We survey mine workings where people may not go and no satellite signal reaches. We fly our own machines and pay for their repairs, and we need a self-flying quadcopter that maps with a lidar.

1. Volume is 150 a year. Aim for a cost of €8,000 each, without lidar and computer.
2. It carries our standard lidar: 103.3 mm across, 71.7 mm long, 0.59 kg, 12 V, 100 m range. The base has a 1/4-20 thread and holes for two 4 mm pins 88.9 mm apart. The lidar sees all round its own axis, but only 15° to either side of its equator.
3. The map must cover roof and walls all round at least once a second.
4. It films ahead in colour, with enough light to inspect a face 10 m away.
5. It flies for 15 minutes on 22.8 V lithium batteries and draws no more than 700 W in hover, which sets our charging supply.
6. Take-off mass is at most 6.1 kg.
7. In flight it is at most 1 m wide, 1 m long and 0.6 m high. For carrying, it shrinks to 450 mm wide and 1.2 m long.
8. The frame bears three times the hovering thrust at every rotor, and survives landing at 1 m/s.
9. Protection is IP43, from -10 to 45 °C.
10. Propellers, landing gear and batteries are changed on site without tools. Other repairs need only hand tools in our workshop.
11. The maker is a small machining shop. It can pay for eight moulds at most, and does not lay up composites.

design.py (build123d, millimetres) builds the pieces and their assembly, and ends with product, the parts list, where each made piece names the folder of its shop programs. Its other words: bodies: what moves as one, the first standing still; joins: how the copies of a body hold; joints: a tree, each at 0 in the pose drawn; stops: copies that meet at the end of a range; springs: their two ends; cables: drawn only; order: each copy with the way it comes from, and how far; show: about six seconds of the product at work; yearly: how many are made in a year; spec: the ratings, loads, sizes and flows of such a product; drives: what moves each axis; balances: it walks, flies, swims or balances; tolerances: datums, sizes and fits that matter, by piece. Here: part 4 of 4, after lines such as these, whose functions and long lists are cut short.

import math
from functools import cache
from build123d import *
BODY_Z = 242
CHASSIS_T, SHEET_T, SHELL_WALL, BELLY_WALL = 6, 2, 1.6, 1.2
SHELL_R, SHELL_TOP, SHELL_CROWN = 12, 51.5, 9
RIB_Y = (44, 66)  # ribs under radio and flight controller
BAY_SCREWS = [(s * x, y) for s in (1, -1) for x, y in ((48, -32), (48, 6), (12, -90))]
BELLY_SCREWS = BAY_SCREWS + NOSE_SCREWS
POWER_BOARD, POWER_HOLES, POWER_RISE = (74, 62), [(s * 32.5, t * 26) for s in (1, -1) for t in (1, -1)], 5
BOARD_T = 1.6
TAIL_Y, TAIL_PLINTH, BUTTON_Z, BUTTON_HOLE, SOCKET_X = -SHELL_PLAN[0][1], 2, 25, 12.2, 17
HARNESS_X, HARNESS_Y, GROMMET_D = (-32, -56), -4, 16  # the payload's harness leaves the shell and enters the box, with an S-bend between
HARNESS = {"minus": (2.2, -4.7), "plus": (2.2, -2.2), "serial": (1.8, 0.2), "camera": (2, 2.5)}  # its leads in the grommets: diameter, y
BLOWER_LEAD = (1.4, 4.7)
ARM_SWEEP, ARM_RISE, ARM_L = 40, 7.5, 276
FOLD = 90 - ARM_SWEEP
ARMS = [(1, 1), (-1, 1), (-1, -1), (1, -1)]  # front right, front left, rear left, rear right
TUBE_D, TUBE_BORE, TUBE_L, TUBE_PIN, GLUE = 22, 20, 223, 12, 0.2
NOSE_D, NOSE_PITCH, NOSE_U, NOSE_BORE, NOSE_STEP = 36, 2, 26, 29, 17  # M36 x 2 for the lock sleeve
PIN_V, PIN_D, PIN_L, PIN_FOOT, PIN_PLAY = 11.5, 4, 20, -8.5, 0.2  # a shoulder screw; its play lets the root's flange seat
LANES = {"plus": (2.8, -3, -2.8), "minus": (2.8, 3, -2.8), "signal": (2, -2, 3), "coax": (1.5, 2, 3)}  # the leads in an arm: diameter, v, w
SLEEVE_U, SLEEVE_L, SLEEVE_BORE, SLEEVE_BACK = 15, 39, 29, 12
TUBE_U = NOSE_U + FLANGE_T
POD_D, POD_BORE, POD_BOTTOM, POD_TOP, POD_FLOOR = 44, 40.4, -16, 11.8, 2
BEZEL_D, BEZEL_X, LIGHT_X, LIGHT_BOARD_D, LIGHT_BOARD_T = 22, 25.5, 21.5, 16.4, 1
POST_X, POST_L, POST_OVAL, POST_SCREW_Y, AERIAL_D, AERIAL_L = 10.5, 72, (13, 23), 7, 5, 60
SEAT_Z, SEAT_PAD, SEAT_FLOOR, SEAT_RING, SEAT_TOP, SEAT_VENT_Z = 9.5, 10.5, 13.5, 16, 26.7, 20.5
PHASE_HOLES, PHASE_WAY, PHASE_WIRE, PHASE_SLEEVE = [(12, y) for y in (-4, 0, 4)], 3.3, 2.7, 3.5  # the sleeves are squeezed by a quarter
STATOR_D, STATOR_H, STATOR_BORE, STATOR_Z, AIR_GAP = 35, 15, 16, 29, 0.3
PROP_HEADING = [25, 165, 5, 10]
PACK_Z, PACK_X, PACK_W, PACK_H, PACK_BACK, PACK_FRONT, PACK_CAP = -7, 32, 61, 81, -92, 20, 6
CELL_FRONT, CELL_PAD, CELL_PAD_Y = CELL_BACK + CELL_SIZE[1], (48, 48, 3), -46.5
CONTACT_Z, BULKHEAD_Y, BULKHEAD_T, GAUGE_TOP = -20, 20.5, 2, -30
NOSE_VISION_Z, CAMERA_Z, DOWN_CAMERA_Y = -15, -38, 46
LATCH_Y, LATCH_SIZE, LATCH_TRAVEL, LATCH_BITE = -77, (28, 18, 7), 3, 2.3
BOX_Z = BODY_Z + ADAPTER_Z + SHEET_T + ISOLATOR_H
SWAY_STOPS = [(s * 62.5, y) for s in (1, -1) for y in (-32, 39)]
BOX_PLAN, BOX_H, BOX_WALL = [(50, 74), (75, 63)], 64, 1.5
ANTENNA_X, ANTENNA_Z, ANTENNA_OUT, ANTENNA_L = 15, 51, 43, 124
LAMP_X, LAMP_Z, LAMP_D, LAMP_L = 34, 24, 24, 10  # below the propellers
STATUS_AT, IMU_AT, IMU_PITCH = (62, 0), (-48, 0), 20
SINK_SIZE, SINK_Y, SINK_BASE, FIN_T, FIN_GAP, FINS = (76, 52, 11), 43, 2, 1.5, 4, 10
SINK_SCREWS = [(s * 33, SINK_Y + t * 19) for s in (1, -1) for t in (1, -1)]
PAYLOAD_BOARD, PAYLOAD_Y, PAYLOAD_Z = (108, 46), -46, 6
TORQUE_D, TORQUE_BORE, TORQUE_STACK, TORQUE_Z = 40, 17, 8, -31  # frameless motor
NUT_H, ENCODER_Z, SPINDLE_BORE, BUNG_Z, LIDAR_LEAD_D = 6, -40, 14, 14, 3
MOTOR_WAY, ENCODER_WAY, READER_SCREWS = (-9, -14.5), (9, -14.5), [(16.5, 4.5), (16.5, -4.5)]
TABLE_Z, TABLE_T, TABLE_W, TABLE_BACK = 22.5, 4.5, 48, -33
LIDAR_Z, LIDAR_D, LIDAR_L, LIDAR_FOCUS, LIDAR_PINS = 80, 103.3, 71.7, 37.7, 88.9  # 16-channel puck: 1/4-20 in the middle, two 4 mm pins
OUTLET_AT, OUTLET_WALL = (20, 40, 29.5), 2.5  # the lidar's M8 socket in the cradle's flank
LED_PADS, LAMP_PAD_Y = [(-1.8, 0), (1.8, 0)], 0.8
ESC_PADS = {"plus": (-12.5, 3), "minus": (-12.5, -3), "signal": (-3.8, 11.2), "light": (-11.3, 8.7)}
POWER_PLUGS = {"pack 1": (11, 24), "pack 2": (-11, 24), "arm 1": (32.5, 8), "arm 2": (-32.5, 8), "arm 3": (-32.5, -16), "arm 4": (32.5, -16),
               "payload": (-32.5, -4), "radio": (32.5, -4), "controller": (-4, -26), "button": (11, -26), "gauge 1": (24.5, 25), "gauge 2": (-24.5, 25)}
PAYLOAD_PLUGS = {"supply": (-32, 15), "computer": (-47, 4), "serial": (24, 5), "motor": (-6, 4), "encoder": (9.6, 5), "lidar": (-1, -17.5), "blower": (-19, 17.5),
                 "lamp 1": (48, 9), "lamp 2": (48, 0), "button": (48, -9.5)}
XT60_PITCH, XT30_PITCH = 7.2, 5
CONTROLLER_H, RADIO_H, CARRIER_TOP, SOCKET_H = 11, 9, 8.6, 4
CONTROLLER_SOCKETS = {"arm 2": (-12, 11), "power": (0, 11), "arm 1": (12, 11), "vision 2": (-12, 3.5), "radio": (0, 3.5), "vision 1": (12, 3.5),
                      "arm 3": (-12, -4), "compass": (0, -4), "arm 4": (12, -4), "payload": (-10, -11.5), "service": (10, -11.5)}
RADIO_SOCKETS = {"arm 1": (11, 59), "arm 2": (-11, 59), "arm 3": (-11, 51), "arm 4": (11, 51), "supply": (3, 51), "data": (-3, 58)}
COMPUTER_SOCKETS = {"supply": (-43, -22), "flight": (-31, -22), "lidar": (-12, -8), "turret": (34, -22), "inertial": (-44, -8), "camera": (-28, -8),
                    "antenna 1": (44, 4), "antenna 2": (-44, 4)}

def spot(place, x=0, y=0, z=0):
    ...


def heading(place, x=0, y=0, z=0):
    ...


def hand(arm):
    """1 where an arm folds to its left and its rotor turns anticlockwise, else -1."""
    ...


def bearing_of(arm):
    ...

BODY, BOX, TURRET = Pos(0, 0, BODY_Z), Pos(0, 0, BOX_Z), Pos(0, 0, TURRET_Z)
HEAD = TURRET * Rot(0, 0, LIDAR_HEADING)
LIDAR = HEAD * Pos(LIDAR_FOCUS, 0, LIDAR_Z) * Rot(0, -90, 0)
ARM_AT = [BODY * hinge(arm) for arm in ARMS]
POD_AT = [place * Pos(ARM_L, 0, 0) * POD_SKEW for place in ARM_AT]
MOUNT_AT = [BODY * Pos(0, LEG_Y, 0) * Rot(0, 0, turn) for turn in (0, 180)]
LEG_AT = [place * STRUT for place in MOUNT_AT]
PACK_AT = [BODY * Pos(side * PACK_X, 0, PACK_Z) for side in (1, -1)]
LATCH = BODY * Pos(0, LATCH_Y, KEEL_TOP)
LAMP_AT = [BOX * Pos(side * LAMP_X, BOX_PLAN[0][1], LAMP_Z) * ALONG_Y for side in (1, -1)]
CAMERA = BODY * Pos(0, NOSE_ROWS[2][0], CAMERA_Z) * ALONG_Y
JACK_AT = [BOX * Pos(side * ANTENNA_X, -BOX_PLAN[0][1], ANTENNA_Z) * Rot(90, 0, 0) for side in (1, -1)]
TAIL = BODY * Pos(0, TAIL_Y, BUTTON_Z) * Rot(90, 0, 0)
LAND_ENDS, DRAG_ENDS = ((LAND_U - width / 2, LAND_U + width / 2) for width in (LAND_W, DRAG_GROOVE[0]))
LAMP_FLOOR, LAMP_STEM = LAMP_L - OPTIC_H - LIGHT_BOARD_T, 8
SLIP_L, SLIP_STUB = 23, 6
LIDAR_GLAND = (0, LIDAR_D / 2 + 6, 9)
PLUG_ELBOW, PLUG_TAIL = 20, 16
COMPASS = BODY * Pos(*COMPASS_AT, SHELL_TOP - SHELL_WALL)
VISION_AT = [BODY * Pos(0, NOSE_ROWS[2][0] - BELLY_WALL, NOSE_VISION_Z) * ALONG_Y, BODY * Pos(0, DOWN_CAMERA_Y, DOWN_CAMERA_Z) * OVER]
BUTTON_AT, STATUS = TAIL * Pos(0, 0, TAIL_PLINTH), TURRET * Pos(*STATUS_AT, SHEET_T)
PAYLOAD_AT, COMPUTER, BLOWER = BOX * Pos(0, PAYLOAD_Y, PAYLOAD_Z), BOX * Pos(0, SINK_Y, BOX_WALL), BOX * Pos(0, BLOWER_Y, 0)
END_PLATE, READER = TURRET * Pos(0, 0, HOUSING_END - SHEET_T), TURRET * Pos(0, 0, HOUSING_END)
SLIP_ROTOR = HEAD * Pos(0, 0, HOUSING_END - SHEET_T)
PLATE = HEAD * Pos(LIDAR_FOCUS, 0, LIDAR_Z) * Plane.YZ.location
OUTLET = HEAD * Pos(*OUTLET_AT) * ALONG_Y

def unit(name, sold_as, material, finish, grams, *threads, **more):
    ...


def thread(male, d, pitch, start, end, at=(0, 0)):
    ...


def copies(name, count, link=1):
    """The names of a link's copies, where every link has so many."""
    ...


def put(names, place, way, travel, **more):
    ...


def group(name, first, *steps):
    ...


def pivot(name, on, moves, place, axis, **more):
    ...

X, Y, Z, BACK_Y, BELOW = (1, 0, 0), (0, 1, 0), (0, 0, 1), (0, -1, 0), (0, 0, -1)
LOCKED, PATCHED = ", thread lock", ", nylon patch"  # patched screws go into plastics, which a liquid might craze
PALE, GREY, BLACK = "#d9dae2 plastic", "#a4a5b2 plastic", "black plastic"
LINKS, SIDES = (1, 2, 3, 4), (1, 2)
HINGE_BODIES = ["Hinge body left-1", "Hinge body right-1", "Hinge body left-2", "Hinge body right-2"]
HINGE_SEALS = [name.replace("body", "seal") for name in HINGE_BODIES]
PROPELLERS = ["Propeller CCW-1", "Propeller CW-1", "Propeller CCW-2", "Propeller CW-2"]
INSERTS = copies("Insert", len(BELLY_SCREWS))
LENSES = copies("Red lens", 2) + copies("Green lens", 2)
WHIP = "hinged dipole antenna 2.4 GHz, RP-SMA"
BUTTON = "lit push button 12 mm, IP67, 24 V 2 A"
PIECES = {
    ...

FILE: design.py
    **unit("Computer", "embedded computer with solid-state drive and mesh radio, 12 V 25 W", "aluminium and FR4", "green plastic", 150,
           *[thread(False, 3, 0.5, 0, 7.5, (x, y - SINK_Y)) for x, y in SINK_SCREWS]),
    **unit("Inertial sensor", "inertial measurement unit, 5 V 0.3 W", "aluminium", "red paint", 12,
           *[thread(False, 3, 0.5, 0, -6, (0, side * IMU_PITCH / 2)) for side in (1, -1)]),
    **unit("Camera", "USB board camera with M12 lens barrel, 5 V 1 W", "aluminium", BLACK, 18, thread(True, 12, 1, 0, 8)),
    **unit("Flight controller", "flight controller with gyroscopes and barometer, 5 V 2 W", "ABS", BLACK, 22),
    **unit("Radio", "control and telemetry radio 2.4 GHz, four antennas, 5 V 3 W", "FR4", "tin", 20),
    **unit("Compass", "compass module, 5 V 0.1 W", "ABS", BLACK, 8),
    **unit("Vision module", "stereo vision module, 5 V 1 W", "ABS", BLACK, 10),
    **unit("Power button", BUTTON, "stainless steel", "stainless steel", 6, thread(True, 12, 1, 0, -8)),
    **unit("Status button", BUTTON, "stainless steel", "#20e878 plastic", 6, thread(True, 12, 1, 0, -8)),
    **unit("Service socket", "USB-C panel socket, 5 V", "PA6", BLACK, 2),
    **unit("Link antenna", "sleeve dipole antenna 2.4 GHz, 5 x 60", "brass", "brass", 3),
    **unit("Antenna jack", "RP-SMA bulkhead jack", "brass", "gold", 3, thread(True, 6.35, 0.706, 0, 11)),
    **unit("Antenna base", WHIP, "ABS", "#55565e plastic", 7, thread(False, 6.35, 0.706, 6, 11)),
    **unit("Antenna whip", WHIP, "ABS", "white plastic", 8),
}


def arm_body(n):
    single = ["Arm root", "Cable grommet", "Arm tube", "Drag ring", "Pod", "Pod O-ring", "Antenna post", "Link antenna", "Light board", "Speed controller",
              "Thermal pad", "Motor seat", "Seat mesh", "Motor base", "Motor stator"]
    several = [("Phase sleeve", 3), ("Post screw", 2), ("Pod screw" + LOCKED, 4), ("Controller screw" + LOCKED, 2), ("Motor screw" + LOCKED, 4),
               ("Motor bearing outer", 2), ("Root pin", 2), ("Pod pin", 2), ("Link capacitor", 2)]
    return [f"{name}-{n}" for name in single] + [LENSES[n - 1]] + [copy for name, count in several for copy in copies(name, count, n)]


def rotor_body(n):
    single = ["Motor shaft", "Motor bell", "Bell mesh", "Flux ring", "Motor magnets", "Shaft shim", "Shaft circlip", "Lock spring"]
    return [f"{name}-{n}" for name in single] + [PROPELLERS[n - 1]] + copies("Motor bearing inner", 2, n) + copies("Lock stud" + LOCKED, 2, n)


BODIES = {
    "frame": ["Chassis-1"],
    **{f"arm {n}": arm_body(n) for n in LINKS},
    **{f"sleeve {n}": [f"Lock sleeve-{n}"] for n in LINKS},
    **{f"rotor {n}": rotor_body(n) for n in LINKS},
    **{f"pack {n}": [f"{name}-{n}" for name in ("Battery case", "Battery cap", "Battery cells", "Protection board", "Pack socket")] + copies("Cell pad", 2, n)
       for n in SIDES},
    "latch": ["Latch-1", "Latch knob-1", "Knob screw-1"],
    "turret": [f"{name}-1" for name in ("Spindle", "Spindle nut" + LOCKED, "Inner spacer", "Turret rotor", "Encoder ring", "Slip ring rotor", "Slip ring driver",
                                        "Spindle bung", "V-ring", "Skirt", "Lidar table", "Table dowel", "Cradle", "Lidar socket", "Socket nut", "Lidar plug",
                                        "Lidar plate", "Lidar screw" + LOCKED, "Lidar base", "Lidar window", "Lidar cap")]
              + copies("Turret bearing inner", 2) + copies("Table screw" + LOCKED, 4) + copies("Cradle screw" + LOCKED, 2) + copies("Plate screw" + LOCKED, 2)
              + copies("Locating pin", 2),
    "lidar head": ["Lidar head-1"],
    "blower wheel": ["Blower wheel-1"],
}


def arm_joins(n):
    pairs = [("Arm tube", "Arm root", "glue"), ("Pod", "Arm tube", "glue"), ("Lock spring", "Motor bell", "press"),
             ("Cable grommet", "Arm root", "press"), ("Link antenna", "Antenna post", "glue"), ("Light board", "Pod", "glue"),
             ("Motor stator", "Motor base", "glue"), ("Motor shaft", "Motor bell", "press"), ("Flux ring", "Motor bell", "glue"),
             ("Motor magnets", "Flux ring", "glue"), ("Seat mesh", "Motor seat", "glue"), ("Bell mesh", "Motor bell", "glue")]
    return ([[f"{a}-{n}", f"{b}-{n}", how] for a, b, how in pairs] + [[LENSES[n - 1], f"Pod-{n}", "glue"]]
            + [[foam, HINGE_BODIES[n - 1], "glue"] for foam in (f"Fold wiper-{n}", HINGE_SEALS[n - 1])]
            + [[copy, f"{seat}-{n}", how] for name, seat, how in (("Root pin", "Arm root", "press"), ("Pod pin", "Pod", "press"),
                                                                 ("Link capacitor", "Speed controller", "solder")) for copy in copies(name, 2, n)]
            + [[bearing, f"{seat}-{n}", "press"] for part, seat in (("outer", "Motor base"), ("inner", "Motor shaft"))
               for bearing in copies(f"Motor bearing {part}", 2, n)])  # the inner rings are a push fit, between collar and circlip


def side_joins(n):
    pairs = [("Battery cap", "Battery case", "glue"), ("Battery cells", "Battery case", "glue"), ("Pack socket", "Battery cap", "glue"),
             ("Key pin", "Leg mount", "press"), ("Strut plug", "Strut", "glue"),
             ("Protection board", "Battery cells", "glue"), ("Lamp lens", "Lamp housing", "glue"), ("Lamp board", "Lamp housing", "glue"),
             ("Skid tee", "Strut", "glue"), ("Skid tee", "Skid", "clamp"), ("Mount seal", "Leg mount", "glue")]
    return ([[f"{a}-{n}", f"{b}-{n}", how] for a, b, how in pairs] + [[cushion, f"Skid-{n}", "press"] for cushion in copies("Cushion", 2, n)]
            + [[pad, f"Battery cells-{n}", "glue"] for pad in copies("Cell pad", 2, n)]
            + [[f"Vision module-{n}", "Nose-1", "glue"], [f"Foam mount-{n}", "Chassis-1", "glue"], [f"Foam mount-{n}", "Flight controller-1", "glue"]])


JOINS = ([join for n in LINKS for join in arm_joins(n)] + [join for n in SIDES for join in side_joins(n)]
         + [[insert, "Battery bay-1" if insert in INSERTS[:len(BAY_SCREWS)] else "Nose-1", "press"] for insert in INSERTS]  # knurled, and melted in
         + [[nut, "Deck-1", "press"] for nut in copies("Clinch nut", 4)]
         + [[standoff, "Upper box-1", "press"] for standoff in copies("Board standoff", 4)]
         + [[bush, "End plate-1", "snap"] for bush in copies("Lead bush", 2)]
         + [[pin, "Lidar plate-1", "press"] for pin in copies("Locating pin", 2)]
         + [[f"{a}-1", f"{b}-1", how] for a, b, how in (("Keel", "Battery bay", "glue"), ("Keel", "Nose", "glue"), ("Compass", "Upper shell", "glue"),
                                                        ("Service socket", "Upper shell", "glue"), ("Turret stator", "Turret housing", "glue"),
                                                        ("Turret rotor", "Spindle", "glue"), ("Encoder ring", "Spindle", "glue"),
                                                        ("Slip ring driver", "Spindle", "glue"), ("Port cap", "Service socket", "press"),
                                                        ("Table dowel", "Spindle", "press"), ("V-ring", "Spindle", "press"),
                                                        ("Spindle bung", "Spindle", "press"), ("Vent", "Upper box", "snap"),
                                                        ("Blower mesh", "Blower housing", "glue"))])

UNSCREWED, OFF_THREAD = (360 * travel / NOSE_PITCH for travel in (SLEEVE_BACK, LAND_ENDS[1] - TUBE_U))
IN_LINE = [hand(arm) * ((bearing_of(arm) - blades + 90) % 180 - 90) for arm, blades in zip(ARMS, PROP_HEADING)]  # turns the blades along their arm


def arm_joints(n):
    arm, place = ARMS[n - 1], ARM_AT[n - 1]
    return [pivot(f"fold {n}", "frame", f"arm {n}", place * Pos(0, hand(arm) * PIN_V, 0), (0, 0, hand(arm)), range=[0, FOLD],
                  after={f"lock {n}": UNSCREWED, f"rotor {n}": IN_LINE[n - 1]},
                  holds_by=[f"Arm root-{n}", HINGE_BODIES[n - 1]]),  # flange on nose, clamped by the sleeve
            pivot(f"lock {n}", f"arm {n}", f"sleeve {n}", place, X, type="screw", pitch=NOSE_PITCH, range=[0, OFF_THREAD], comes_out=True),
            pivot(f"rotor {n}", f"arm {n}", f"rotor {n}", POD_AT[n - 1], (0, 0, hand(arm)))]


JOINTS = ([joint for n in LINKS for joint in arm_joints(n)]
          + [pivot("turret", "frame", "turret", TURRET, Z), pivot("lidar scan", "turret", "lidar head", LIDAR, Z),
             pivot("blower", "frame", "blower wheel", BLOWER, Z),
             pivot("latch", "frame", "latch", LATCH, BELOW, type="slide", range=[0, LATCH_TRAVEL])]
          + [pivot(f"pack {n}", "frame", f"pack {n}", PACK_AT[n - 1], BACK_Y, type="slide", range=[0, PACK_FRONT - TAIL_Y], comes_out=True,
                   after={"latch": LATCH_TRAVEL}, holds_by=["Latch-1", f"Battery case-{n}"]) for n in SIDES])

STOPS = ([{"joint": f"fold {n}", "at": at, "between": [f"Arm root-{n}", other]} for n in LINKS for at, other in ((0, HINGE_BODIES[n - 1]), (FOLD, "Upper shell-1"))]
         + [{"joint": "latch", "at": at, "between": [copy, "Keel-1"]} for at, copy in ((0, "Latch knob-1"), (LATCH_TRAVEL, "Latch-1"))]
         + [{"joint": f"pack {n}", "at": 0, "between": [f"Battery cap-{n}", "Nose-1"]} for n in SIDES])

DRIVES = ([{"joint": f"rotor {n}", "by": [f"Motor stator-{n}", f"Motor magnets-{n}"], "rated": 0.45, "peak": 0.8, "speed": 30000} for n in LINKS]
          + [{"joint": "turret", "by": ["Turret stator-1", "Turret rotor-1"], "rated": 0.1, "peak": 0.28, "speed": 360},
             {"joint": "lidar scan", "by": ["Lidar base-1", "Lidar head-1"], "rated": 0.01, "peak": 0.03, "speed": 7200},
             {"joint": "blower", "by": ["Blower housing-1", "Blower wheel-1"], "rated": 0.0005, "peak": 0.001, "speed": 36000}])


def arm_order(n):
    pod, arm = POD_AT[n - 1], ARM_AT[n - 1]
    outer, inner = copies("Motor bearing outer", 2, n), copies("Motor bearing inner", 2, n)

    def pinned(name):
        return [put(pin, arm, way, 8) for pin, way in zip(copies(name, 2, n), (Y, BACK_Y))]

    return [group(f"bell {n}", f"Motor bell-{n}", put(f"Bell mesh-{n}", pod, BELOW, 12), put(f"Motor shaft-{n}", pod, BELOW, 20), put(f"Flux ring-{n}", pod, BELOW, 40),
                  put(f"Motor magnets-{n}", pod, BELOW, 35), put(f"Lock spring-{n}", pod, Z, 22)),
            group(f"controller {n}", f"Speed controller-{n}", put(copies("Link capacitor", 2, n), pod, BELOW, 8)),
            group(f"motor {n}", f"Motor base-{n}", put([outer[1], inner[1]], pod, Z, 8), put(f"Motor stator-{n}", pod, Z, 25),
                  put(f"@bell {n}", pod, Z, 40),  # a tube anvil through the empty lower seat backs the upper inner ring
                  put([outer[0], inner[0]], pod, BELOW, 12),  # pressed by both rings, with a fork behind the base's flange and a stop at the shaft's tip
                  put(f"Shaft shim-{n}", pod, BELOW, 8), put(f"Shaft circlip-{n}", pod, BELOW, 8), put(f"Motor seat-{n}", pod, BELOW, 15),
                  put(f"Seat mesh-{n}", pod, BELOW, 15),
                  put(copies("Motor screw" + LOCKED, 4, n), pod, BELOW, 12),
                  put(copies("Phase sleeve", 3, n), pod, BELOW, 16), put(f"Thermal pad-{n}", pod, BELOW, 5), put(f"@controller {n}", pod, BELOW, 8),
                  put(copies("Controller screw" + LOCKED, 2, n), pod, BELOW, 20), put(f"Pod O-ring-{n}", pod, BELOW, 20)),
            group(f"pod {n}", f"Pod-{n}", put(f"Antenna post-{n}", pod, BELOW, 5), put(copies("Post screw", 2, n), pod, Z, 35), put(f"Link antenna-{n}", pod, Z, 90),
                  put(f"Light board-{n}", pod, X, 10), put(LENSES[n - 1], pod, X, 8),
                  put(f"@motor {n}", pod, Z, 28), put(copies("Pod screw" + LOCKED, 4, n), pod, BELOW, 35)),
            group(f"arm {n}", f"Arm root-{n}", put(f"Drag ring-{n}", arm, X, 14), put(f"Arm tube-{n}", arm, X, 35), *pinned("Root pin"),
                  put(f"Lock sleeve-{n}", arm, X, 242), put(f"@pod {n}", arm, X, 45), *pinned("Pod pin"),
                  {"put": [f"Cable grommet-{n}"], "path": [list(heading(arm, x=-5)), list(heading(arm, y=-hand(ARMS[n - 1]) * 30))]})]


def leg_order(n):
    leg, cushions = LEG_AT[n - 1], copies("Cushion", 2, n)
    return [group(f"leg {n}", f"Skid tee-{n}", put(f"Skid-{n}", leg, Y, 200), put(f"Strut-{n}", leg, Z, 30), put(copies("Tee nut", 2, n), leg, BELOW, 8),
                  put(copies("Tee screw" + LOCKED, 2, n), leg, Z, 18),
                  put(cushions[0], leg, Y, 20), put(cushions[1], leg, BACK_Y, 20), put(f"Strut plug-{n}", leg, Z, 25)),
            put(f"@leg {n}", leg, BELOW, 60), put(f"Spring washer-{n}", leg, Z, 3),
            {"put": [f"Thumb screw-{n}"], "path": [list(heading(leg, z=12.2)), list(heading(leg, x=40))]}]


def pack_order(n):
    pressed, pads = {copy: [0, 0, -LATCH_TRAVEL] for copy in BODIES["latch"]}, copies("Cell pad", 2, n)
    return [group(f"cap {n}", f"Battery cap-{n}", put(f"Pack socket-{n}", BODY, BACK_Y, 14)),
            {"group": f"cells {n}", "steps": [{"put": [f"Battery cells-{n}", f"Protection board-{n}"]}, put(pads[0], BODY, BELOW, 5), put(pads[1], BODY, Z, 5)]},
            group(f"pack {n}", f"Battery case-{n}", put(f"@cells {n}", BODY, Y, 105), put(f"@cap {n}", BODY, Y, 10)),
            put(f"@pack {n}", BODY, BACK_Y, 120, aside=pressed)]


def lamp_order(n):
    return [group(f"lamp {n}", f"Lamp housing-{n}", put(f"Lamp board-{n}", BOX, Y, 8), put(f"Lamp lens-{n}", BOX, Y, 8))]


def bearing_rings(n):
    return [f"Turret bearing {part}-{n}" for part in ("outer", "inner", "balls")]


BELLY_ORDER = [group("nose", "Nose-1", put(INSERTS[len(BAY_SCREWS):], BODY, Z, 8),
                     *[{"put": [f"Pack header-{n}"], "path": [[0, 20, 0], [-side * PACK_X, 18, 0], [0, 0, 45]]} for n, side in zip(SIDES, (1, -1))],
                     put(copies("Header screw" + PATCHED, 4), BODY, BACK_Y, 10),
                     {"put": ["Camera-1"], "path": [[0, -44, 0], [0, 0, 62]]}, put("Panel nut-3", BODY, Y, 12),
                     {"put": ["Vision module-1"], "path": [[0, -45, 0], [0, 0, 35]]}, {"put": ["Vision module-2"], "path": [[0, 0, 12], [0, 14, 0], [0, 0, 70]]}),
               group("keel", "Keel-1", put("Latch spring-1", BODY, Z, 14), put("Latch-1", BODY, Z, 16), put("Latch knob-1", BODY, BELOW, 8),
                     put("Knob screw-1", BODY, BELOW, 18)),
               group("bay", "Battery bay-1", put(INSERTS[:len(BAY_SCREWS)], BODY, Z, 8))]

TURRET_ORDER = [group("spindle", "Spindle-1", put("V-ring-1", BOX, BELOW, 62), put("Skirt-1", BOX, Z, 22), put("Table dowel-1", BOX, Z, 8)),
                group("outlet", "Lidar socket-1", put("Socket nut-1", OUTLET, BELOW, 10)),
                group("end plate", "End plate-1", put(copies("Lead bush", 2), BOX, BELOW, 5), put("Encoder reader-1", BOX, Z, 8),
                      put(copies("Reader screw" + PATCHED, 2), BOX, BELOW, 10), put(["Slip ring body-1", "Slip ring rotor-1"], BOX, BELOW, 35),
                      put(copies("Slip ring screw" + PATCHED, 3), BOX, BELOW, 10)),
                group("bracket", "Lidar table-1", put("Cradle-1", BOX, BELOW, 16), put(copies("Cradle screw" + LOCKED, 2), BOX, BELOW, 10),
                      put("Lidar plate-1", BOX, Z, 15), put(copies("Plate screw" + LOCKED, 2), BOX, BELOW, 14),
                      put(["Locating pin-1", "Locating pin-2"], PLATE, BELOW, 8)),
                group("housing", "Turret housing-1", put("Turret O-ring-1", BOX, Z, 16)),
                group("turret", "Lid-1", put("@housing", BOX, BELOW, 16), put(copies("Turret screw" + LOCKED, 4), BOX, Z, 10),
                      put("Status button-1", BOX, Z, 16), put("Panel nut-2", BOX, BELOW, 14),
                      put("Inertial sensor-1", BOX, BELOW, 8), put(copies("Sealing washer", 2), BOX, Z, 3),
                      put(copies("Sensor screw" + LOCKED, 2), BOX, Z, 10), put("@spindle", BOX, Z, 56),
                      put(bearing_rings(2), BOX, BELOW, 56), put("Inner spacer-1", BOX, BELOW, 50),
                      put("Outer spacer-1", BOX, BELOW, 50), put("Wave washer-1", BOX, BELOW, 42), put(bearing_rings(1), BOX, BELOW, 40),
                      put("Retaining ring-1", BOX, BELOW, 32), put(f"Spindle nut{LOCKED}-1", BOX, BELOW, 32),
                      put("Turret rotor-1", BOX, BELOW, 25), put("Turret stator-1", BOX, BELOW, 26), put("Encoder ring-1", BOX, BELOW, 12),
                      put("Slip ring driver-1", BOX, BELOW, 28), put("@end plate", BOX, BELOW, 32),
                      put(copies("End screw" + LOCKED, 3), BOX, BELOW, 10), put("Spindle bung-1", BOX, Z, 12),
                      put("@bracket", BOX, Z, 10), put(copies("Table screw" + LOCKED, 4), BOX, Z, 12), put("@outlet", BOX, Z, 16),
                      put([f"Lidar {part}-1" for part in ("base", "window", "cap", "head")], PLATE, BELOW, 80), put(f"Lidar screw{LOCKED}-1", PLATE, Z, 16),
                      put("Lidar plug-1", OUTLET, Z, 10))]

BOX_ORDER = [group("box", "Upper box-1", put(copies("Board standoff", 4), BOX, BELOW, 10), put("Box grommet-1", BOX, Z, 8), put("Vent-1", BOX, BELOW, 6),
                   put("Computer-1", BOX, Z, 70), put("Heat sink-1", BOX, BELOW, 5), put(copies("Sink screw" + LOCKED, 4), BOX, BELOW, 14),
                   put(["Blower housing-1", "Blower wheel-1"], BOX, BELOW, 5), put(copies("Blower screw" + PATCHED, 2), BOX, Z, 10),
                   put("Blower mesh-1", BOX, BELOW, 12), put("Payload board-1", BOX, Z, 65),
                   put(copies("Payload board screw" + LOCKED, 4), BOX, Z, 10),
                   put("@lamp 1", BOX, Y, 12), put("@lamp 2", BOX, Y, 12), put(copies("Lamp nut", 2), BOX, BACK_Y, 10),
                   put(copies("Antenna jack", 2), BOX, Y, 14), put(copies("Jack nut", 2), BOX, BACK_Y, 12))]

TOP_ORDER = [group("top", "Upper shell-1", put("Compass-1", BODY, BELOW, 55), put("Power button-1", BODY, BACK_Y, 16), put("Panel nut-1", BODY, Y, 14),
                   put("Service socket-1", BODY, BACK_Y, 14), put("Port cap-1", BODY, BACK_Y, 6), put("Shell grommet-1", BODY, Z, 8)),
             group("adapter", "Adapter plate-1", put(copies("Isolator", 4), BODY, Z, 5), put(copies("Isolator screw" + LOCKED, 4), BODY, BELOW, 10))]

ORDER = ([{"put": ["Chassis-1"]}, put(HINGE_BODIES, BODY, Z, 5), put(copies("Hinge screw" + LOCKED, 16), BODY, BELOW, 15)]
         + [put(f"Fold wiper-{n}", ARM_AT[n - 1], (0, hand(ARMS[n - 1]), 0), 15) for n in LINKS]
         + BELLY_ORDER + [put("@bay", BODY, BELOW, 30), put("@nose", BODY, BELOW, 30),
                          put(copies("Belly screw" + PATCHED, len(BELLY_SCREWS)), BODY, Z, 14)]
         + [step for n in SIDES for step in (group(f"mount {n}", f"Leg mount-{n}", put(f"Key pin-{n}", BODY, Y, 24)), put(f"@mount {n}", BODY, Z, 32))]
         + [put("Leg tie-1", BODY, BACK_Y, 20), *[put(f"Tie screw{LOCKED}-{n}", MOUNT_AT[n - 1], X, 70) for n in SIDES],
            put(copies("Mount screw" + LOCKED, 4), BODY, Z, 15), put("@keel", BODY, BELOW, 90), put(copies("Mount seal", 2) + HINGE_SEALS, BODY, Z, 22)]
         + [step for n in LINKS for step in arm_order(n) + [put(f"@arm {n}", ARM_AT[n - 1], X, 35), put(f"Hinge pin{LOCKED}-{n}", ARM_AT[n - 1], Z, 34)]]
         + [put(copies("Board spacer", 4), BODY, Z, 5), put("Power board-1", BODY, Z, 35), put(copies("Power board screw" + LOCKED, 4), BODY, Z, 14),
            put(copies("Foam mount", 2), BODY, Z, 5), put("Flight controller-1", BODY, Z, 35),
            put("Radio-1", BODY, Z, 35), put(copies("Radio screw" + LOCKED, 2), BODY, Z, 10),
            group("deck", "Deck-1", put(copies("Clinch nut", 4), BODY, BELOW, 4)), put("@deck", BODY, Z, 5),
            put(copies("Deck screw" + LOCKED, 4), BODY, Z, 10), put(copies("Adapter standoff" + LOCKED, 4), BODY, Z, 10)]
         + TOP_ORDER + [put("@top", BODY, Z, 60), put(copies("Shell screw" + LOCKED, 4), BODY, Z, 18), put(copies("Standoff seal", 4), BODY, Z, 4),
                        put("@adapter", BODY, Z, 8), put(copies("Adapter screw" + LOCKED, 4), BODY, Z, 10)]
         + lamp_order(1) + lamp_order(2) + BOX_ORDER + [put("@box", BOX, Z, 15), put(copies("Isolator screw" + LOCKED, 4, 2), BOX, Z, 10),
                                                        *[{"put": [stop], "path": [[0, 0, -18], [math.copysign(40, x), 6, 0]]}
                                                          for stop, (x, _) in zip(copies("Sway stop", 4), SWAY_STOPS)],
                                                        put(copies("Stop screw" + LOCKED, 4), BOX, Z, 10), put("Lid gasket-1", BOX, Z, 5)]
         + TURRET_ORDER + [put("@turret", BOX, Z, 55), put(copies("Lid screw" + LOCKED, 4), BOX, Z, 14)]
         + [put([f"Antenna base-{n}", f"Antenna whip-{n}"], BOX, BACK_Y, 10) for n in SIDES] + [step for n in SIDES for step in leg_order(n) + pack_order(n)]
         # in use the studs stay in, and each propeller is pushed down and twisted under them
         + [step for n in LINKS for step in (put(PROPELLERS[n - 1], POD_AT[n - 1], Z, 20), put(copies("Lock stud" + LOCKED, 2, n), POD_AT[n - 1], Z, 28))])

# Wiring
# 22.8 V, 30 A in hover, 110 A for seconds: two packs, each switched and cut off on overcurrent by its own board
#   -> headers, keyed by the packs' rails -> 12 AWG -> XT60 -> an ideal diode for each pack on the power board, so that neither charges the other.
#   -> 30 A fuse, XT30, 16 AWG through each fold -> speed controller, 15 A, held to 28 A by its shunt -> three phases -> rotor motor;
#      -> 0.25 A fuse -> position light, 11 mA.
#   -> 7 A fuse, 18 AWG through both grommets -> payload board.
# 22.8 V on the payload board: turret motor (DRV8313, held to 2.5 A by shunt and comparator; 3 A plug); both lamps in series (held to 0.67 A).
# 5 V, 3 A, on the power board: flight controller and radio. The flight controller feeds compass and vision modules, reads the
#   packs' gauges, and sends each speed controller its throttle. The power button wakes the packs, and held down it cuts them off.
# 12 V, 3 A, on the payload board: blower, and computer, 2.1 A, which feeds camera and inertial sensor.
# 12 V, 3 A, on the payload board, 0.8 A in all: lidar through the slip ring and the M8 plug, 3.3 V regulator.
# 3.3 V, 0.1 A, on the payload board: its controller and oscillator, the turret's encoder and the status button.
# One pulse a second, from that controller, times the encoder, the lidar, and the computer with its inertial sensor.
# The lid's leads lie in loops, so that it lifts 70 mm with them plugged in.

RED, BLACK_WIRE, GREY_WIRE, BLUE = "red plastic", "black rubber", "grey plastic", "blue plastic"
POLES = ((1, RED), (-1, BLACK_WIRE))


def via(body, place, *points):
    return [(body, spot(place, *point)) for point in points]


def lead(d, finish, corners):
    """Straight runs from corner to corner, joined by bends of a little over three diameters."""
    ways = [(b - a).normalized() for (_, a), (_, b) in zip(corners, corners[1:])]
    stations = [(*corners[0], ways[0])]
    for (body, at), before, after in zip(corners[1:], ways, ways[1:]):
        turn = math.radians(before.get_angle(after))
        run = 3.15 * d * math.tan(turn / 2)
        if turn < 0.15:
            stations.append((body, at, (before + after).normalized()))
        else:
            crown = at + (after - before).normalized() * run * math.tan(turn / 4)
            stations += [(body, at - before * run, before), *[(body, crown, (before + after).normalized())] * (turn > 1), (body, at + after * run, after)]
    stations.append((*corners[-1], ways[-1]))
    return {"d": d, "finish": finish, "through": [[body, list(at), list(way)] for body, at, way in stations]}


def socket_at(place, at, seat, height):
    """Out of an upright socket, up to the height where the lead bends."""
    return via("frame", place, (*at, seat), (*at, height))


def on_power(name, z, shift=(0, 0)):
    x, y = POWER_PLUGS[name]
    return socket_at(BODY, (x + shift[0], y + shift[1]), CHASSIS_T + POWER_RISE + BOARD_T, z)


def on_controller(name, z):
    x, y = CONTROLLER_SOCKETS[name]
    return socket_at(BODY, (x, y - sum(RIB_Y) / 2), CHASSIS_T + 3 + CONTROLLER_H - SOCKET_H, z)


def on_radio(name, z):
    return socket_at(BODY, RADIO_SOCKETS[name], CHASSIS_T + RADIO_H, z)


def on_payload(name, z, shift=(0, 0)):
    x, y = PAYLOAD_PLUGS[name]
    return socket_at(BOX, (x + shift[0], y + shift[1] + PAYLOAD_Y), PAYLOAD_Z + BOARD_T, z)


def on_computer(name, z, shift=0):
    x, y = COMPUTER_SOCKETS[name]
    return socket_at(BOX, (x + shift, y + SINK_Y), BOX_WALL + CARRIER_TOP + SOCKET_H, z)


def in_body(*points):
    return via("frame", BODY, *points)


def in_box(*points):
    return via("frame", BOX, *points)


def in_grommet(lane, n):
    return HARNESS_X[n], HARNESS_Y + lane[1]


def riser(name, start, end):
    """Through both grommets, from a height in the body to one in the box; the S-bend between them gives with the isolators."""
    low, high, middle = in_grommet(HARNESS[name], 0), in_grommet(HARNESS[name], 1), (SHELL_TOP + BOX_Z - BODY_Z) / 2
    return in_body((*low, start), (*low, middle), (*high, middle)) + in_box((*high, end))


def arm_leads(n):
    arm, place, pod, body = ARMS[n - 1], ARM_AT[n - 1], POD_AT[n - 1], f"arm {n}"
    side, end = arm

    def along(name, finish, start, entry, aside, rest):
        """Through the fold and the tube; the arch over the board gives the length that folding takes."""
        d, v, w = LANES[name]
        tube = via(body, place, (NOSE_U - 2, v, w), (TUBE_U + TUBE_PIN + 5, v, w), (ARM_L - 45, v + aside, w))
        return lead(d, finish, start + via("frame", place, (entry[0], v, entry[1])) + tube + rest)

    def on_esc(at, z):
        return via(body, pod, (at[0], -at[1], z), (at[0], -at[1], SEAT_Z - BOARD_T))

    leads = []
    for (pole, finish), pad in zip(POLES, ("plus", "minus")):
        far = pole != end
        top = 39 + 4.5 * far
        start = on_power(body, top, (0, pole * XT30_PITCH / 2)) + in_body((side * PACK_X + 1.7 * pole, 27, top - 1) if end > 0 else (side * 30 - 1.7 * pole, -36, top - 1))
        start += in_body((side * PACK_X + 1.7 * pole, 36, 15 + 4 * far)) if end > 0 else in_body((side * 30 - 1.7 * pole, -42, 17 + 4 * far))
        leads.append(along(pad, finish, start, (-17, -2.8), 0, on_esc(ESC_PADS[pad], -3.4)))
    start = on_controller(body, 30) + in_body((side * 17, -10, 30), (side * 19, 20, 40), (side * 22, 42, 38)) if end > 0 else on_controller(body, 39)
    leads.append(along("signal", GREY_WIRE, start, (-12, 3.2), -4.5, via(body, pod, (-20, -6.5, 1.8)) + on_esc(ESC_PADS["signal"], -9)))
    start = on_radio(body, 35) if end > 0 else on_radio(body, 37) + in_body((side * 20, -30, 37), (side * 24, -46, 30))
    leads.append(along("coax", BLACK_WIRE, start, (-12, 8.5), -2, via(body, pod, (-10, 0, 2.4), (POST_X, 0, -8), (POST_X, 0, POD_BOTTOM + POD_FLOOR))))
    for (x, _), (pole, finish) in zip(LED_PADS, POLES):
        socket, z = (ESC_PADS["light"][0] - pole / 2, ESC_PADS["light"][1]), 0.7 * pole + 0.8
        leads.append(lead(0.9, finish, on_esc(socket, z)[::-1] + via(body, pod, (-3, -1.6, z + 1.5), (8, -1.2, z + 1.5), (15, 0, -x), (LIGHT_X, 0, -x))))
    return leads + [lead(PHASE_WIRE, finish, via(body, pod, (x, y, SEAT_Z - BOARD_T), (x, y, STATOR_Z - 1.5)))
                    for (x, y), finish in zip(PHASE_HOLES, (RED, BLACK_WIRE, BLUE))]

def pack_leads(n, side):
    body, place, x, z, back = f"pack {n}", PACK_AT[n - 1], side * PACK_X, PACK_Z + CONTACT_Z, BULKHEAD_Y + BULKHEAD_T + 6
    leads = [lead(d, finish, via(body, place, (across, CELL_FRONT + 1, GAUGE_TOP), (across, CELL_FRONT + 1, CONTACT_Z), (across, PACK_FRONT - 10, CONTACT_Z)))
             for d, finish, across in ((1, "copper", 7), (1, "copper", -7), (1.2, GREY_WIRE, 0))]  # two copper straps and the gauge's lead
    for pole, finish in POLES:
        lane, top = x + 5.5 * pole, 34 + 2 * (pole == side)
        leads.append(lead(3.3, finish, in_body((lane, back, z), (lane, back + 10.7, z), (lane, back + 10.7, top))
                          + on_power(body, top, (pole * XT60_PITCH / 2, 0))[::-1]))
    return leads + [lead(1.6, GREY_WIRE, in_body((x, back, z), (x, back + 16, z), (side * 12, back + 16, z + 4), (side * 11, back + 7, -8), (side * 11, back + 7, 24))
                         + on_power(f"gauge {n}", 24)[::-1])]


BUTTON_BACK = 12

BODY_LEADS = [
    lead(2, GREY_WIRE, on_power("controller", 27) + on_controller("power", 27)[::-1]),
    lead(1.6, RED, on_power("radio", 47) + on_radio("supply", 40)[::-1]),
    lead(1.6, GREY_WIRE, on_controller("radio", 39) + on_radio("data", 39)[::-1]),
    lead(1.6, GREY_WIRE, via("frame", COMPASS, (-7.5, 12.5, -2), (-7.5, 28, -2), (-7.5, 28, -18)) + on_controller("compass", 32)[::-1]),
    lead(1.6, GREY_WIRE, via("frame", VISION_AT[0], (6, 0, -9)) + in_body((6, 76, NOSE_VISION_Z), (6, 76, 35.5)) + on_controller("vision 1", 35.5)[::-1]),
    lead(1.6, GREY_WIRE, via("frame", VISION_AT[1], (-6, 0, -9)) + in_body((-6, DOWN_CAMERA_Y, -45), (-6, 37.5, -20), (-6, 37.5, 36))
         + on_controller("vision 2", 36)[::-1]),
    lead(1.6, GREY_WIRE, via("frame", BUTTON_AT, (0, 0, -BUTTON_BACK)) + in_body((0, -79, BUTTON_Z), (6, -68, BUTTON_Z), (6, -40, BUTTON_Z))
         + on_power("button", BUTTON_Z)[::-1]),
    lead(1.6, BLACK_WIRE, via("frame", TAIL, (SOCKET_X, 0, -10)) + in_body((SOCKET_X, TAIL_Y + 12.8, BUTTON_Z), (12, -78, 29)) + on_controller("service", 29)[::-1]),
]

BOX_LEADS = [
    *[lead(HARNESS[name][0], finish, on_power("payload", 25, (0, pole * XT30_PITCH / 2)) + riser(name, 38, 28 + 2 * pole)
           + on_payload("supply", 28 + 2 * pole, (pole * XT30_PITCH / 2, 0))[::-1]) for name, (pole, finish) in zip(("plus", "minus"), POLES)],
    lead(HARNESS["serial"][0], GREY_WIRE, on_controller("payload", 42) + in_body((-14, -12, 42)) + riser("serial", 42, 34) + on_computer("flight", 34)[::-1]),
    lead(HARNESS["camera"][0], BLACK_WIRE, via("frame", CAMERA, (2, 0, -BELLY_WALL - 12)) + in_body((2, 37, CAMERA_Z), (2, 37, 43)) + riser("camera", 43, 24)
         + in_box((-52, 28, 24)) + on_computer("camera", 24)[::-1]),
    *[lead(2, finish, on_payload("computer", 38 - 2 * pole, (0, pole * XT30_PITCH / 2)) + on_computer("supply", 27 - 2 * pole, 2.5 * pole)[::-1])
      for pole, finish in POLES],
    lead(BLOWER_LEAD[0], RED, via("frame", BLOWER, (-20, 12, -7.5)) + in_box((-44, 8, -7.5), (*in_grommet(BLOWER_LEAD, 1), -7.5), (*in_grommet(BLOWER_LEAD, 1), 13),
                                                                         (-36, -8, 13), (-22, -12, 18)) + on_payload("blower", 18)[::-1]),
    lead(1.6, GREY_WIRE, on_payload("serial", 20) + in_box((34, -22, 20)) + on_computer("turret", 20)[::-1]),
    lead(2, BLUE, via("frame", TURRET, (*MOTOR_WAY, TORQUE_Z - 3.6)) + in_box((*MOTOR_WAY, 9), (-28, -19, 9), (-28, -19, 46), (-24, -62, 46), (-6, -62, 42))
         + on_payload("motor", 36)[::-1]),
    lead(1.4, GREY_WIRE, via("frame", READER, (16.5, -7, 3.2), (*ENCODER_WAY, 4.2)) + in_box((*ENCODER_WAY, 10), (27, -16, 10), (27, -16, 44), (26, -58, 44), (9, -58, 40))
         + on_payload("encoder", 32)[::-1]),
    lead(1.8, RED, via("frame", END_PLATE, (3, -2, -2)) + in_box((3, -2, 8), (40, -6, 8), (40, -6, 38), (38, -63.5, 33)) + on_payload("lidar", 30)[::-1]),
    lead(1.6, BLUE, via("frame", END_PLATE, (2, 2, -2)) + in_box((2, 2, 8), (44, 6, 8), (44, 6, 36), (34, 58, 36), (-12, 58, 36)) + on_computer("lidar", 30)[::-1]),
    lead(1.6, GREY_WIRE, via("frame", STATUS, (0, 0, -BUTTON_BACK)) + in_box((*STATUS_AT, 26), (64, 30, 26), (68, 30, 42), (68, -50, 42)) + on_payload("button", 36)[::-1]),
    lead(1.8, BLACK_WIRE, via("frame", TURRET, (*IMU_AT, -11)) + in_box((*IMU_AT, 44), (-54, -44, 44), (-68, -44, 42), (-68, 35, 38)) + on_computer("inertial", 35)[::-1]),
    *[lead(1.4, BLACK_WIRE, via("frame", JACK_AT[n - 1], (0, 0, -BOX_WALL - 8), (0, 0, -20)) + in_box((side * 33, -20, ANTENNA_Z - 1))
           + on_computer(f"antenna {n}", ANTENNA_Z - 3)[::-1]) for n, side in zip(SIDES, (1, -1))],
    *[lead(0.9, finish, via("frame", LAMP_AT[n - 1], (x, LAMP_PAD_Y, LAMP_FLOOR))
           + in_box((side * LAMP_X + x, 58 + 3 * side + x / 2, LAMP_Z), (55 - 2 * side + x / 2, 52 + x / 2, 21 + 3 * side), (55 - 2 * side + x / 2, -26, 21 + 3 * side))
           + on_payload(f"lamp {n}", 21 + 3 * side, (0, -x / 3))[::-1])
      for n, side in zip(SIDES, (1, -1)) for (x, _), (_, finish) in zip(LED_PADS, POLES)],
]

GLAND, TAIL_END = spot(HEAD.inverse() * LIDAR, *LIDAR_GLAND), (0, -PLUG_TAIL, PLUG_ELBOW)
LIDAR_LEADS = [lead(LIDAR_LEAD_D, BLACK_WIRE, via("turret", SLIP_ROTOR, (0, 0, SLIP_L + SLIP_STUB))
                    + via("turret", HEAD, (0, 0, TABLE_Z + 3), (OUTLET_AT[0], OUTLET_AT[0], OUTLET_AT[2])) + via("turret", OUTLET, (0, 0, -10))),
               lead(LIDAR_LEAD_D, BLACK_WIRE, via("turret", OUTLET, TAIL_END, (0, -PLUG_TAIL - 4.5, PLUG_ELBOW))
                    + via("turret", HEAD, (GLAND.X, GLAND.Y + 10, 62), (GLAND.X, GLAND.Y + 10, GLAND.Z), GLAND))]

CABLES = [wire for n in LINKS for wire in arm_leads(n)] + pack_leads(1, 1) + pack_leads(2, -1) + BODY_LEADS + BOX_LEADS + LIDAR_LEADS

product = {
    "name": "Mine mapping inspection drone (quadcopter)",
    "yearly": 150,
    "pieces": PIECES,
    "bodies": BODIES,
    "joins": JOINS,
    "joints": JOINTS,
    "stops": STOPS,
    "drives": DRIVES,
    "springs": [{"copy": "Latch spring-1", "from": ["frame", list(spot(LATCH, z=-LATCH_SIZE[2] - LATCH_TRAVEL))], "to": ["latch", list(spot(LATCH, z=-3))]}],
    "balances": True,
    "cables": CABLES,
    "order": ORDER,
    "show": [{"light": True, "seconds": 0.3},
             {"move": {**{f"rotor {n}": 12 * 360 + IN_LINE[n - 1] for n in LINKS}, "turret": 720, "lidar scan": 2880, "blower": 2880}, "seconds": 4.5},
             {"move": {f"lock {n}": UNSCREWED for n in LINKS}, "seconds": 0.6},
             {"move": {f"fold {n}": FOLD for n in LINKS}, "seconds": 1},
             {"move": {f"fold {n}": 0 for n in LINKS}, "seconds": 1},
             {"move": {f"lock {n}": 0 for n in LINKS}, "seconds": 0.6}],
    "tolerances": {"Lidar plate": {"general": "ISO 2768-mK", "datums": [[12, 0, 0], [0, LIDAR_PINS / 2, 3]],
                                   "features": [{"at": [0, side * LIDAR_PINS / 2, 3], "size": "H7", "position": 0.04} for side in (1, -1)]}},
    "spec": {"grams": 6100, "size": [966, None, 500], "volts": 22.8, "watts": 700, "run_hours": 0.25, "use": "outdoor", "ip": 43, "celsius": [-10, 45],
             "loads": [{"on": f"Motor seat-{n}", "newtons": 45, "way": [0, 0, 1], "at": list(spot(POD_AT[n - 1], z=SEAT_FLOOR))} for n in (1, 4)]},  # 12 N m at a fold
}
